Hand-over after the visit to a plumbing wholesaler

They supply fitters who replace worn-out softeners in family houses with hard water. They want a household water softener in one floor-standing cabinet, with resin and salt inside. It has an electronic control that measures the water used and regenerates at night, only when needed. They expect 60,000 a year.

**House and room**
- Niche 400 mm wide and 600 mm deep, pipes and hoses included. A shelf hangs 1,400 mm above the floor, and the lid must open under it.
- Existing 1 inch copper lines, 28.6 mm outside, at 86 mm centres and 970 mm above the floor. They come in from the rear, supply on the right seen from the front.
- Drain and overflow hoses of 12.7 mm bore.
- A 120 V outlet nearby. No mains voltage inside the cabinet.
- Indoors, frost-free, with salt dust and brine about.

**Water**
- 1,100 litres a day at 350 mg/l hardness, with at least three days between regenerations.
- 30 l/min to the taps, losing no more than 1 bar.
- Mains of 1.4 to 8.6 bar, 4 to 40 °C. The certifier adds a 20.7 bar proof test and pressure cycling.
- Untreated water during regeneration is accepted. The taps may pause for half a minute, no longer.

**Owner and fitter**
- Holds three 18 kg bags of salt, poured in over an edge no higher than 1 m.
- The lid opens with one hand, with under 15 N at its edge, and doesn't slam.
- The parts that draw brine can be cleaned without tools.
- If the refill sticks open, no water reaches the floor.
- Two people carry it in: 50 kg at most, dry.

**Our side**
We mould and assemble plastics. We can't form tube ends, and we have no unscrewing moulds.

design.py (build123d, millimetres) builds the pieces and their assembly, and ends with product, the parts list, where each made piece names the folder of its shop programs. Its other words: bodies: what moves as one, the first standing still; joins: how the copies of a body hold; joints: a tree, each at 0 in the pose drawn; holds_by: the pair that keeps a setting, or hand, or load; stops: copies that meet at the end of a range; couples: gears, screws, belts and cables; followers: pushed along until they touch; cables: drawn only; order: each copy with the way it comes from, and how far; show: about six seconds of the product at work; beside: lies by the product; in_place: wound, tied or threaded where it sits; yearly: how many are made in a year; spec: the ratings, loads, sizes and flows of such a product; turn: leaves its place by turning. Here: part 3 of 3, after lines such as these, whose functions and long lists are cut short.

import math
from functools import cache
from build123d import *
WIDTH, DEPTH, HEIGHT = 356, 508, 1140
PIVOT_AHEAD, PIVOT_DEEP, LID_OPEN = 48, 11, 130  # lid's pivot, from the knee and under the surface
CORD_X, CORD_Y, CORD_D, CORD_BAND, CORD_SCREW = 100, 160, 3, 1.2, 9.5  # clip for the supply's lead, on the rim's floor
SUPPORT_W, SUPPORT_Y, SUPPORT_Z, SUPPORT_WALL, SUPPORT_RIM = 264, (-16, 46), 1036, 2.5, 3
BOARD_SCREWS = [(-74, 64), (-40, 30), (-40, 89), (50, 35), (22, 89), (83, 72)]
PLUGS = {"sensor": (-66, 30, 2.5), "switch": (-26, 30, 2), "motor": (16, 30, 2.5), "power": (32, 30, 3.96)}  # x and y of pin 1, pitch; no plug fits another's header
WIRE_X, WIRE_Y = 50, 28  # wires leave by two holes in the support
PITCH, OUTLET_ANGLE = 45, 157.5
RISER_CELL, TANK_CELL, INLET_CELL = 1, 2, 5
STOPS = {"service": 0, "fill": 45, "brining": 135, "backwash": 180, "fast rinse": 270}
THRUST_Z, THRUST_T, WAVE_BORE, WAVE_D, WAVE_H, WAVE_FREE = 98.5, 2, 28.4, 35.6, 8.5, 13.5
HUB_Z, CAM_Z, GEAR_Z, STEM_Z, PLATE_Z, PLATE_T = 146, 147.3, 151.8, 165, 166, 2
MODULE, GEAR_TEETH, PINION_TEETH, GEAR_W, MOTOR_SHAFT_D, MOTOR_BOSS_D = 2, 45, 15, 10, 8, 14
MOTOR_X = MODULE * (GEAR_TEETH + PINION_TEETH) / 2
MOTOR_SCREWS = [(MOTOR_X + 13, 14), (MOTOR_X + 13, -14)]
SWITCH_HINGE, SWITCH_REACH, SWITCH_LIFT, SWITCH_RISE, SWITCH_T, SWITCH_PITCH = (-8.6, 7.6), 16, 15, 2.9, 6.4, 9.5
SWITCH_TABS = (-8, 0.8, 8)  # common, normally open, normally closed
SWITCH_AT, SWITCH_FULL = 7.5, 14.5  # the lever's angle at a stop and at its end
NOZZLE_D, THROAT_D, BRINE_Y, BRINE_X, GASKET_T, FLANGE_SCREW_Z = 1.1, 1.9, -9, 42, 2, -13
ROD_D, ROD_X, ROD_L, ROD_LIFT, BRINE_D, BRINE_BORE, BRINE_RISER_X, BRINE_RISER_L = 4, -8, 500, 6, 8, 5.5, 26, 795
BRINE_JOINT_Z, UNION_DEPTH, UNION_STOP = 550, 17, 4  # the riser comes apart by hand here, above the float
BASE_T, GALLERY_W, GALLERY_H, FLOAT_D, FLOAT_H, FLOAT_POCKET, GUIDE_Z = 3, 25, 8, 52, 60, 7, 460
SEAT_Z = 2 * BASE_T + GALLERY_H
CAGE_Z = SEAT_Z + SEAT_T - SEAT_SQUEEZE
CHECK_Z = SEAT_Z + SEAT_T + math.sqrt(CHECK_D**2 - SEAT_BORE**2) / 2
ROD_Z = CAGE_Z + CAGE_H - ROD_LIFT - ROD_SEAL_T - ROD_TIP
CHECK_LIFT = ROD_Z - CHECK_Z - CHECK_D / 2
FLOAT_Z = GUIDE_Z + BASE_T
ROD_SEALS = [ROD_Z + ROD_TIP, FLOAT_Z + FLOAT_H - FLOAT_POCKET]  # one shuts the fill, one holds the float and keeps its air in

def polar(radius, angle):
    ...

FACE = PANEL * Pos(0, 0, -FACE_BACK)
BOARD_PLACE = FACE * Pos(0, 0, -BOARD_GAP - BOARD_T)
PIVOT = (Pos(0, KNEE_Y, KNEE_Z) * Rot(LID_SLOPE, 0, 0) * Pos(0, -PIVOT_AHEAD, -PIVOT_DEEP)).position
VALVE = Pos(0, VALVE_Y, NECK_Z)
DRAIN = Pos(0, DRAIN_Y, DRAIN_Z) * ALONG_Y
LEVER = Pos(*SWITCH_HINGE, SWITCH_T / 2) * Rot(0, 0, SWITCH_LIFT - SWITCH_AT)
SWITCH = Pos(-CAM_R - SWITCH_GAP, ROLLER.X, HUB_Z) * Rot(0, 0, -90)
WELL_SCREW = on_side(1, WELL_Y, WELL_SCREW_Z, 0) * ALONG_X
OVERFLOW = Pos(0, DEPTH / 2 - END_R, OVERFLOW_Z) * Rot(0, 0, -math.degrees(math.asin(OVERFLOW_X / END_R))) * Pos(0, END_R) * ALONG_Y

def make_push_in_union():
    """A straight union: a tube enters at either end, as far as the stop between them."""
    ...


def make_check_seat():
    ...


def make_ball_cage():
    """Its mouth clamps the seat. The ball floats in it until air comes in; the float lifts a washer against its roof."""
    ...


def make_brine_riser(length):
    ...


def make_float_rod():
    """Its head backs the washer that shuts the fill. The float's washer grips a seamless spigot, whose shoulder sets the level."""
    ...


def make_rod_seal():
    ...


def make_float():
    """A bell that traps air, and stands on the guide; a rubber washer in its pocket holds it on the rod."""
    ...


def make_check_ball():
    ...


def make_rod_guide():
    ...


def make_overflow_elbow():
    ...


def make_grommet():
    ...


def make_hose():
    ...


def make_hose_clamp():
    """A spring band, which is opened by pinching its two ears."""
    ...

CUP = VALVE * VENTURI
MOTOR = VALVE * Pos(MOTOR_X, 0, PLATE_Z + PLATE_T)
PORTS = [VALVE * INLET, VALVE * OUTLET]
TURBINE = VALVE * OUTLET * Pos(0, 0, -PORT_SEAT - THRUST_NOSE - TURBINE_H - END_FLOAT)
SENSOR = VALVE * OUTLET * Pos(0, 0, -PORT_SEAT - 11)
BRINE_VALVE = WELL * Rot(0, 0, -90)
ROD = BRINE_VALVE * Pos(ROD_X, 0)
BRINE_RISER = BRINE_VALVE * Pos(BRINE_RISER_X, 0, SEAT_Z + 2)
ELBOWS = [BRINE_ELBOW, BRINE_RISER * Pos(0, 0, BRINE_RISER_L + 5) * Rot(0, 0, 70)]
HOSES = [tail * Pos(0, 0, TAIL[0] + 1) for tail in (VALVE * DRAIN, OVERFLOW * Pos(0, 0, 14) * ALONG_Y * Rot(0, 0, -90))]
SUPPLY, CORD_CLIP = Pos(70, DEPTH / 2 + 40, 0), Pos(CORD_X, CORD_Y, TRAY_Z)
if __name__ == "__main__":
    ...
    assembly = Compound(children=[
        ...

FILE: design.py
        BRINE_RISER * Pos(0, 0, BRINE_JOINT_Z - UNION_DEPTH) * make_push_in_union(),  # Brine union-1
        BRINE_RISER * Pos(0, 0, BRINE_JOINT_Z + UNION_STOP) * make_brine_riser(BRINE_RISER_L - BRINE_JOINT_Z - UNION_STOP),  # Upper brine riser-1
        BRINE_VALVE * Pos(0, 0, GUIDE_Z) * make_rod_guide(),  # Rod guide-1

        ROD * Pos(0, 0, SEAT_Z) * make_check_seat(),  # Check seat-1
        ROD * Pos(0, 0, CHECK_Z) * make_check_ball(),  # Check ball-1
        ROD * Pos(0, 0, CAGE_Z) * make_ball_cage(),  # Ball cage-1
        ROD * Pos(0, 0, ROD_Z) * make_float_rod(),  # Float rod-1
        *[ROD * Pos(0, 0, z) * make_rod_seal() for z in ROD_SEALS],  # Rod seal
        ROD * Pos(0, 0, FLOAT_Z) * make_float(),  # Float-1
        OVERFLOW * make_grommet(),  # Overflow grommet-1
        OVERFLOW * make_overflow_elbow(),  # Overflow elbow-1
        *[place * make_hose() for place in HOSES],  # Hose
        *[place * Pos(0, 0, 1) * make_hose_clamp() for place in HOSES],  # Hose clamp
    ])


def made(name, material, finish, **more):
    return {name: {"folder": name.lower().replace(" ", "_"), "material": material, "finish": finish, **more}}


def bought(name, what, material=None, finish=None, **more):
    return {name: {"bought": what, **({"material": material, "finish": finish} if material else {}), **more}}


def o_ring(name, size):
    return bought(name, "ORING " + size, "rubber EPDM", "black rubber")


def copies(name, count):
    return [f"{name}-{k + 1}" for k in range(count)]


def point(place, x=0, y=0, z=0):
    return list((place * Pos(x, y, z)).position)


def way(place, x=0, y=0, z=0):
    return list((place * Pos(x, y, z)).position - place.position)


def put(names, side=(0, 0, 1), travel=60):
    return {"put": [names] if isinstance(names, str) else names, "from": list(side), "travel": travel}


def group(name, first, *steps):
    return {"group": name, "steps": [{"put": [first] if isinstance(first, str) else first}, *steps]}


def wire(plug, index, colour, *route):
    """One core, from its pin on the controller, out through the support's floor and along the route."""
    x, y, pitch = PLUGS[plug]
    hole = [math.copysign(WIRE_X, x) + 2 * index - 2, WIRE_Y + (3 if plug in ("motor", "switch") else -3), SUPPORT_Z]
    stations = [(point(BOARD_PLACE, x + index * pitch, y), way(BOARD_PLACE, z=-1)), (hole, DOWN), *route]
    return {"d": 1.5, "finish": colour + " plastic", "through": [["cabinet", list(at), list(heading)] for at, heading in stations]}

def flow(source, outlet, bore, open_at, shut_at=None):
    """A passage that is open at one of the rotor's stops, and may be shut at another."""
    settings = {state: {"motor": STOPS[stop] * GEAR_TEETH / PINION_TEETH} for state, stop in (("open", open_at), ("shut", shut_at)) if stop}
    return {"of": "water", "bar": PRESSURE, "in": source, "out": outlet, "bore": bore, **settings}


PRESSURE = 8.6  # bar
IN_INLET, IN_OUTLET, IN_DRAIN = (point(port, z=-65) for port in (*PORTS, VALVE * DRAIN))
IN_RISER, IN_TANK_CELL = point(VALVE, z=20), point(VALVE, *polar(27, OUTLET_ANGLE + PITCH * TANK_CELL), 40)
IN_BRINE = point(CUP, BRINE_X - 15, BRINE_Y)
UP, DOWN, FRONT, REAR, LEFT, RIGHT = (0, 0, 1), (0, 0, -1), (0, -1, 0), (0, 1, 0), (-1, 0, 0), (1, 0, 0)
BEHIND, OUTSIDE = way(FACE, z=-1), way(WELL_SCREW, z=1)
FILLED = "PP-GF30"
VALVE_PLASTIC = "PPE+PS-GF30"  # creeps less under pressure
ACETAL, EPDM = "acetal (POM)", "rubber EPDM"

WHITE, GREY, BLACK = "#f1f1ee plastic", "#c9cbcd plastic", "black plastic"
DAMPER = "rotary damper hinge 12 x 20 with screw ear, 0.3 N m"
GEARMOTOR = "flat spur gear motor 24 V DC, 5 W, 4 rpm, 4 N m"
MICROSWITCH = "snap-action switch 20 x 10 with roller lever, trips 14.5 from its holes, 5 A"

product = {
    "name": "Electronic demand water softener",
    "yearly": 60000,
    "pieces": {
        **made("Salt tank", "HDPE", WHITE),
        **made("Rim", "PP", WHITE),
        **made("Top cover", "ABS", WHITE),
        **made("Salt lid", "ABS", WHITE),
        **made("Faceplate support", "ABS", GREY),
        **made("Faceplate", "ABS", WHITE),
        **made("Left keypad", "silicone", "light grey rubber"),
        **made("Right keypad", "silicone", "light grey rubber"),
        **made("Lens", "PET", "clear"),
        **made("Controller", "FR4", "green plastic"),
        **made("Bottom distributor", "ABS", GREY),
        **made("Distributor cap", "ABS", GREY),
        **made("Riser", "ABS", GREY),
        **made("Top distributor", "PP", GREY),
        **made("Clamp half", FILLED, BLACK),
        **made("Clamp clip", ACETAL, WHITE),
        **made("Valve body", VALVE_PLASTIC, BLACK),
        **made("Rotor seal", EPDM, "black rubber"),  # 50 Shore A
        **made("Wear plate", "PTFE", WHITE),
        **made("Rotor", FILLED, GREY),
        **made("Thrust washer", ACETAL, WHITE),
        **made("Valve cover", VALVE_PLASTIC, BLACK),
        **made("Cam gear", ACETAL, WHITE),
        **made("Cam bearing", "PA6", GREY),
        **made("Pinion", "sintered steel", "blackened steel"),
        **made("Motor plate", "galvanised steel DX51D", "zinc steel"),
        **made("Drain adaptor", "PP", WHITE),
        **made("Drain flow plug", EPDM, "black rubber"),
        **made("Drain clip", ACETAL, WHITE),
        **made("Port tube", "copper", "copper"),
        **made("Inner port ring", "copper", "copper"),
        **made("Outer port ring", "copper", "copper"),
        **made("Port clip", ACETAL, WHITE),
        **made("Turbine support", ACETAL, WHITE),
        **made("Turbine", "PP", WHITE),
        **made("Venturi housing", FILLED, BLACK),
        **made("Fill flow plug", EPDM, "black rubber"),
        **made("Venturi gasket", EPDM, "black rubber"),
        **made("Nozzle disc", ACETAL, "blue plastic"),
        **made("Screen", "PP", WHITE),
        **made("Venturi cap", FILLED, BLACK),
        **made("Brinewell", "HDPE", WHITE),
        **made("Brinewell cover", "HDPE", GREY),
        **made("Brine valve base", "PVC", GREY),
        **made("Brine valve foot", "PVC", GREY),
        **made("Check seat", EPDM, "black rubber"),
        **made("Ball cage", "PVC", GREY),
        **made("Brine riser", "PVC", WHITE),
        **made("Upper brine riser", "PVC", WHITE),
        **made("Rod guide", "PVC", GREY),
        **made("Float rod", "PP", WHITE),
        **made("Rod seal", EPDM, "black rubber"),
        **made("Float", "PP", WHITE),
        **made("Overflow elbow", "PP", WHITE),
        **bought("Damper", DAMPER, "acetal", GREY, grams=4),
        **bought("Damper shaft", DAMPER, "acetal", GREY, grams=1),
        **bought("Display", "backlit LCD 66 x 44, chip on glass, I2C, 5 V", "glass", "#9fb0a6 plastic", grams=25),
        **bought("Power supply", "plug-in power supply 120 V to 24 V DC, 0.5 A, 12 W, class 2", "PC", BLACK, grams=90),
        **bought("Resin tank", "fibreglass pressure vessel 10 x 35 inch, PE liner, flanged neck, 10 bar", "fibreglass", "#d8c9a0 plastic", grams=4500),
        **bought("Resin", "cation exchange resin, standard mesh, 32 litres", "polystyrene beads", "#c98a2b plastic", grams=26900),
        **bought("Wave washer", f"multi-turn wave spring {WAVE_BORE} x {WAVE_D} x 0.8, 7 turns, free height {WAVE_FREE}, 400 N at {WAVE_H}", "stainless spring steel 301", "stainless steel", grams=16),
        **bought("Switch", MICROSWITCH, "pbt", BLACK, grams=1.6),
        **bought("Switch lever", MICROSWITCH, "stainless steel 301", "stainless steel", grams=0.25),
        **bought("Motor", GEARMOTOR, "steel", "zinc steel", grams=210, threads=[{"male": False, "d": 3, "pitch": 0.5, "from": [x - MOTOR_X, y, 0], "to": [x - MOTOR_X, y, 6]} for x, y in MOTOR_SCREWS]),
        **bought("Motor shaft", GEARMOTOR, "steel", "steel", grams=7),
        **bought("Turbine magnet", "ferrite ring magnet 12 x 6 x 4, two poles across", "ferrite", "dark grey paint", grams=1.7),
        **bought("Turbine shaft", "headed pin 2 x 20, stainless, its last 8 mm knurled to 2.25", "stainless steel 316", "stainless steel", grams=0.6),
        **bought("Flow sensor", "Hall latch 5 V, 0.5 mT, in a pipe clip, three wires", "PA6", BLACK, grams=4),
        **bought("Brine elbow", "push-in union elbow for 8 mm tube, water, 10 bar", "acetal", GREY, grams=8),
        **bought("Brine union", "push-in straight union for 8 mm tube, water, 10 bar", "acetal", GREY, grams=7),
        **bought("Check ball", "hollow polypropylene ball 12 mm", "PP", WHITE, grams=0.4),
        **bought("Cord clip", "nylon P-clip 3 mm, 10 wide, M4, black", "PA6", BLACK, grams=0.5, flexible=True),
        **bought("Well screw", "nylon pan head screw M6 x 45", "PA6", WHITE, grams=1.9, threads=[{"male": True, "d": 6, "pitch": 1, "from": [0, 0, 0], "to": [0, 0, -45]}]),
        **bought("Wing nut", "nylon wing nut M6", "PA6", WHITE, grams=1, threads=[{"male": False, "d": 6, "pitch": 1, "from": [0, 0, 0], "to": [0, 0, 7.8]}]),
        **bought("Well spacer", "nylon spacer sleeve 6.4 x 12 x 30", "PA6", WHITE, grams=3),
        **bought("Overflow grommet", "rubber grommet for a 22 mm hole, 22 x 16, 4 mm panel", EPDM, "black rubber", grams=3),
        **bought("Hose", "EPDM drain hose 12.7 x 17.5, 10 bar", EPDM, "black rubber", grams=7),
        **bought("Hose clamp", "spring band hose clamp 17 mm, 7 wide", "spring steel", "zinc steel", grams=3, flexible=True),
        **bought("Support screw", "TAPPING 4.2x13"),
        **bought("Board screw", "TAPPING 2.9x8"),
        **bought("Damper screw", "TAPPING 2.9x9.5"),
        **bought("Cord screw", "TAPPING 4.2x13"),
        **bought("Cover screw", "TAPPING 4.8x45"),
        **bought("Switch screw", "TAPPING 2.2x13"),
        **bought("Plate screw", "TAPPING 4.2x13"),
        **bought("Motor screw", "ISO7045 M3x6"),
        **bought("Motor washer", "DIN137 M3"),
        **bought("Venturi screw", "TAPPING 3.5x16"),
        **o_ring("Riser O-ring", "26.5x3"),
        **o_ring("Neck O-ring", "73x4.8"),
        **o_ring("Lower stem O-ring", "23.6x2.65"),
        **o_ring("Upper stem O-ring", "17x2.65"),
        **o_ring("Cover O-ring", "114x4.8"),
        **o_ring("Drain O-ring", "15x2.65"),
        **o_ring("Port O-ring", "28x2.65"),
        **o_ring("Cap O-ring", "28x2.65"),
        **o_ring("Venturi O-ring", "6.9x1.8"),
    },
    "bodies": {
        "cabinet": ["Salt tank-1"],
        "lid": ["Salt lid-1", *copies("Damper", 2), *copies("Damper screw", 2)],
        "rotor": ["Rotor-1", "Cam gear-1"],
        "motor": ["Motor shaft-1", "Pinion-1"],
        "lever": ["Switch lever-1"],
        "turbine": ["Turbine-1", "Turbine magnet-1"],
        "float": ["Float rod-1", "Float-1", *copies("Rod seal", 2)],
        "air check": ["Check ball-1"],
    },
    "joins": [
        ["Rim-1", "Salt tank-1", "snap"],
        ["Top cover-1", "Rim-1", "snap"],
        ["Faceplate-1", "Faceplate support-1", "snap"],
        ["Lens-1", "Faceplate-1", "glue"],
        ["Display-1", "Controller-1", "solder"],
        ["Resin tank-1", "Salt tank-1", "rests"],
        ["Resin-1", "Resin tank-1", "rests"],
        ["Distributor cap-1", "Bottom distributor-1", "glue"],
        ["Riser-1", "Distributor cap-1", "glue"],
        *[[clip, half, "snap"] for clip in copies("Clamp clip", 2) for half in copies("Clamp half", 2)],
        *[[clip, tube, "snap"] for clip, tube in zip(copies("Port clip", 2), copies("Port tube", 2))],
        *[[f"{bead} port ring-{k}", f"Port tube-{k}", "braze"] for bead in ("Inner", "Outer") for k in (1, 2)],
        ["Drain clip-1", "Drain adaptor-1", "snap"],
        ["Venturi cap-1", "Venturi housing-1", "snap"],  # the bayonet clicks past its pips
        ["Cover O-ring-1", "Valve body-1", "press"],  # squeezed between bowl and spigot
        ["Neck O-ring-1", "Resin tank-1", "press"],  # squeezed between neck and spigot
        ["Pinion-1", "Motor shaft-1", "glue"],  # retaining compound; the flat carries the torque
        ["Turbine-1", "Turbine magnet-1", "overmould"],
        ["Turbine shaft-1", "Turbine support-1", "press"],
        ["Flow sensor-1", "Valve body-1", "snap"],
        ["Brine elbow-1", "Venturi housing-1", "press"],  # the elbow's collet grips and its O-ring seals
        ["Brine union-1", "Brine riser-1", "press"],  # collet and O-ring likewise
        ["Upper brine riser-1", "Brine union-1", "press"],
        ["Brine elbow-2", "Upper brine riser-1", "press"],
        ["Brinewell cover-1", "Brinewell-1", "rests"],
        ["Brine valve base-1", "Salt tank-1", "rests"],
        ["Brine valve foot-1", "Brine valve base-1", "glue"],
        ["Ball cage-1", "Brine valve foot-1", "glue"],
        ["Brine riser-1", "Brine valve foot-1", "glue"],
        ["Rod guide-1", "Brine riser-1", "glue"],
        *[[seal, "Float rod-1", "press"] for seal in copies("Rod seal", 2)],
        ["Rod seal-2", "Float-1", "press"],
        ["Overflow grommet-1", "Salt tank-1", "snap"],
        ["Overflow elbow-1", "Overflow grommet-1", "press"],
        ["Hose-1", "Drain adaptor-1", "press"],
        ["Hose-2", "Overflow elbow-1", "press"],
        *[[clamp, hose, "clamp"] for clamp, hose in zip(copies("Hose clamp", 2), copies("Hose", 2))],
    ],
    "joints": [
        {"name": "lid", "type": "hinge", "on": "cabinet", "moves": "lid", "at": list(PIVOT), "axis": LEFT, "range": [0, LID_OPEN], "holds_by": "hand"},  # sinks on its dampers; fully open, its weight keeps it on its stop
        {"name": "motor", "type": "hinge", "on": "cabinet", "moves": "motor", "at": point(MOTOR), "axis": DOWN},
        {"name": "rotor", "type": "hinge", "on": "cabinet", "moves": "rotor", "at": point(VALVE, z=HUB_Z), "axis": UP},
        {"name": "lever", "type": "hinge", "on": "cabinet", "moves": "lever", "at": point(VALVE * SWITCH * LEVER), "axis": DOWN, "range": [-SWITCH_AT, SWITCH_FULL - SWITCH_AT]},
        {"name": "turbine", "type": "hinge", "on": "cabinet", "moves": "turbine", "at": point(TURBINE), "axis": REAR, "holds_by": "load"},
        {"name": "float", "type": "slide", "on": "cabinet", "moves": "float", "at": point(ROD), "axis": UP, "range": [0, ROD_LIFT], "holds_by": "load"},
        {"name": "air check", "type": "slide", "on": "cabinet", "moves": "air check", "at": point(ROD), "axis": UP, "range": [0, CHECK_LIFT], "holds_by": "load"},
    ],
    "stops": [
        {"joint": "lid", "at": 0, "between": ["Salt lid-1", "Rim-1"]},
        {"joint": "lid", "at": LID_OPEN, "between": ["Salt lid-1", "Top cover-1"]},
        {"joint": "float", "at": 0, "between": ["Float-1", "Rod guide-1"]},
        {"joint": "float", "at": ROD_LIFT, "between": ["Rod seal-1", "Ball cage-1"]},
        {"joint": "air check", "at": 0, "between": ["Check ball-1", "Check seat-1"]},
        {"joint": "air check", "at": CHECK_LIFT, "between": ["Check ball-1", "Float rod-1"]},
    ],
    "couples": [{"follows": "rotor", "drive": "motor", "ratio": PINION_TEETH / GEAR_TEETH, "between": ["Cam gear-1", "Pinion-1"]}],
    "followers": [{"joint": "lever", "between": ["Switch lever-1", "Cam gear-1"], "toward": -1}],
    "cables": [
        {"d": BRINE_D, "finish": "black plastic", "through": [["cabinet", point(ELBOWS[0], z=-5), DOWN], ["cabinet", point(ELBOWS[0], z=-105), DOWN], ["cabinet", [-40, -85, 835], (0.8, -0.6, 0)], ["cabinet", point(ELBOWS[1], x=-5), way(ELBOWS[1], x=1)]]},
        *[wire("motor", k, colour, (point(MOTOR, 48, -45, -68), REAR), (point(MOTOR, 38, y, -37), UP)) for k, colour, y in ((0, "red", -7), (1, "black", 7))],
        *[wire("switch", k, "white", (point(VALVE, -62, -68, 104), (-0.6, 0.8, 0)), (point(VALVE, -78 - 2 * k, -25, 146), REAR), (point(VALVE * SWITCH, x, -9.3, SWITCH_T / 2), RIGHT)) for k, x in enumerate(SWITCH_TABS[1::-1])],
        *[wire("sensor", k, colour, (point(VALVE, -56 - 2 * k, -72, 60), DOWN), (point(VALVE, -85 - 2 * k, -25, 24), REAR), (point(SENSOR, -27.5, 3 * k - 3, 5), RIGHT)) for k, colour in enumerate(("red", "green", "black"))],
        *[wire("power", k, "black", (point(VALVE, 95 + 2 * k, -30, 40), (0, 0.6, -0.8)), *[(point(CORD_CLIP, CORD_D * (k / 2 - 0.25), y, CORD_D / 2 + CORD_BAND), REAR) for y in (-6, 6)],
               (point(VALVE, 80 + 2 * k, 90, 10), (-0.4, 0.5, 0.8)), (point(VALVE, 66 + 2 * k, 135, 30), REAR), ((110 + 2 * k, DEPTH / 2 + 12, 800), DOWN), ((135 + 2 * k, DEPTH / 2 + 30, 80), DOWN), (point(SUPPLY, 35, 2 * k - 1, 15), LEFT)) for k in (0, 1)],
    ],
    "order": [
        {"put": ["Salt tank-1"]},
        put("Overflow grommet-1", way(OVERFLOW, z=1), 20),
        put("Overflow elbow-1", way(OVERFLOW, z=1), 30),
        put("Well screw-1", OUTSIDE, 55),
        {"put": ["Well spacer-1"], "path": [way(WELL_SCREW, z=-45), [0, 0, 250]]},
        {"put": ["Brinewell-1"], "path": [way(WELL_SCREW, z=-15), [0, 0, 950]]},
        {"put": ["Wing nut-1"], "path": [way(WELL_SCREW, z=-12), [0, 0, 250]]},
        group("float rod", "Float rod-1", put("Rod seal-1", UP, 610)),
        group("brine valve", "Brine valve base-1", put("Brine valve foot-1"), put("Check seat-1"), put("Check ball-1"), put("@float rod"), put("Ball cage-1", UP, 640),
              put("Brine riser-1", UP, 640), put("Rod guide-1", UP, 250), put("Float-1", UP, 250), put("Rod seal-2", UP, 200), put("Brine union-1"), put("Upper brine riser-1"), put("Brine elbow-2")),
        group("riser", "Bottom distributor-1", put("Distributor cap-1"), put("Riser-1")),
        group("resin tank", "Resin tank-1", put("@riser", UP, 920), {"put": ["Resin-1"], "in_place": "poured"}),
        put("@resin tank", UP, 950),
        put("Rim-1", UP, 200),
        put("Top distributor-1", UP, 160),
        put(["Riser O-ring-1", "Neck O-ring-1"], UP, 80),
        group("drive", "Motor plate-1", put(["Motor-1", "Motor shaft-1"]), put(copies("Motor washer", 2), DOWN), put(copies("Motor screw", 2), DOWN), put("Pinion-1", DOWN)),
        group("meter", "Turbine magnet-1", put("Turbine-1", FRONT, 20), put("Turbine shaft-1", FRONT, 30), put("Turbine support-1", REAR, 30)),  # the turbine comes moulded round its magnet
        group("drain", "Drain adaptor-1", put(["Drain flow plug-1", "Drain O-ring-1"], FRONT, 20)),
        group("inlet", "Port tube-1", put(["Inner port ring-1", "Outer port ring-1"], FRONT, 30), put("Port O-ring-1", FRONT, 20)),
        group("outlet", "Port tube-2", put(["Inner port ring-2", "Outer port ring-2"], FRONT, 30), put("Port O-ring-2", FRONT, 20)),
        group("venturi", "Venturi housing-1", put("Fill flow plug-1"), put("Venturi gasket-1"), put(copies("Venturi O-ring", 2), RIGHT, 10), put("Brine elbow-1", FRONT, 30)),
        group("valve", "Valve body-1", put("Rotor seal-1"), put("Wear plate-1"), put("Rotor-1"), put("Thrust washer-1"), put("Wave washer-1"), put(["Lower stem O-ring-1", "Upper stem O-ring-1", "Cover O-ring-1"]), put("Valve cover-1"), put(copies("Cover screw", 8), UP, 90),
              put(["Switch-1", "Switch lever-1"]), put(copies("Switch screw", 2)), put("Cam gear-1"), put("Cam bearing-1"), put("@drive"), put(copies("Plate screw", 3)),
              put("@venturi", LEFT), put(copies("Venturi screw", 2), LEFT, 70), put("@drain", REAR), put("Drain clip-1"),
              put("@meter", REAR), put("@inlet", REAR), put("@outlet", REAR), put(copies("Port clip", 2), UP, 100)),
        put("@valve", UP, 120),
        {"put": ["Clamp half-1"], "path": [[74, 0, 0], [0, 0, 200]]},
        {"put": ["Clamp half-2"], "path": [[-74, 0, 0], [0, 0, 25], [0, 85, 0], [0, 0, 200]]},
        {"put": ["Clamp clip-1"], "path": [[0, 27, 0], [0, 0, 30], [0, 200, 0]]},
        {"put": ["Clamp clip-2"], "path": [[0, -28, 0], [50, 0, 0], [0, 0, 200]]},
        put("Flow sensor-1", LEFT, 130),
        put("Hose-1", REAR), put("Hose-2", DOWN), put("Hose clamp-1", REAR), put("Hose clamp-2", DOWN),
        put("Faceplate support-1", UP, 120),
        put(copies("Support screw", 2), UP, 150),
        group("controller", "Controller-1", put("Display-1", way(FACE, z=1), 20)),
        group("panel", "Faceplate-1", put(["Lens-1", "Left keypad-1", "Right keypad-1"], BEHIND, 20), put("@controller", BEHIND, 20), put(copies("Board screw", len(BOARD_SCREWS)), BEHIND, 20)),
        put("@panel", way(FACE, z=1), 40),
        put("Nozzle disc-1", UP, 160), put("Screen-1", UP, 160), put("Cap O-ring-1", UP, 160),
        {**put("Venturi cap-1", UP, 160), "turn": {"at": point(CUP), "axis": UP, "angle": 90}},
        put("@brine valve", UP, 1000),
        {"put": ["Brinewell cover-1"], "path": [[0, 0, 15], way(BRINE_VALVE, x=-35), [-85, 0, 0], [0, -40, 0], [0, 0, 300]]},
        put("Cord clip-1", UP, 260),
        put("Cord screw-1", UP, 260),
        group("hood", "Top cover-1", put("Salt lid-1", UP, 130), put(["Damper-1", "Damper shaft-1"], LEFT, 40), put(["Damper-2", "Damper shaft-2"], RIGHT, 40),
              put("Damper screw-1", LEFT, 20), put("Damper screw-2", RIGHT, 20)),
        put("@hood", UP, 300),
        put("Power supply-1", REAR),
    ],
    "beside": ["Power supply-1"],
    "show": [
        {"light": True, "seconds": 0.5},
        {"move": {"lid": LID_OPEN}, "seconds": 1.5},
        {"move": {"turbine": 1440, "float": ROD_LIFT, "air check": CHECK_LIFT}, "seconds": 0.8},
        {"move": {"motor": 360 * GEAR_TEETH / PINION_TEETH, "float": 0, "air check": 0}, "seconds": 2, "steady": True},
        {"move": {"lid": 0}, "seconds": 1.5},
    ],
    "spec": {
        "size": [WIDTH, None, HEIGHT],
        "grams": 42000,
        "volts": 24,
        "watts": 6,
        "work": [{"drive": "motor", "by": "motor", "out": "rotor", "travel": 360 * PINION_TEETH / GEAR_TEETH, "newtons": 8500, "rated": 4000}],  # leaving brining at full pressure: 1900 N on PTFE at 0.12, the thrust washer and two O-rings
        "loads": [{"in": copy, "bar": PRESSURE} for copy in ("Valve body-1", "Valve cover-1", "Venturi housing-1", "Venturi cap-1", "Resin tank-1")],
        "flows": [  # the valve's own passages; between tank cell and riser the water passes through the resin
            flow(IN_INLET, IN_TANK_CELL, 12, "service"),
            flow(IN_RISER, IN_OUTLET, 8, "service"),
            flow(IN_INLET, IN_OUTLET, 8, "backwash"),
            flow(IN_TANK_CELL, IN_DRAIN, 3, "backwash", "service"),
            flow(IN_RISER, IN_DRAIN, 3, "fast rinse", "service"),
            flow(IN_INLET, IN_BRINE, 0.8, "fill", "service"),
            flow(IN_BRINE, IN_TANK_CELL, 1.2, "brining", "service"),
        ],
    },
}
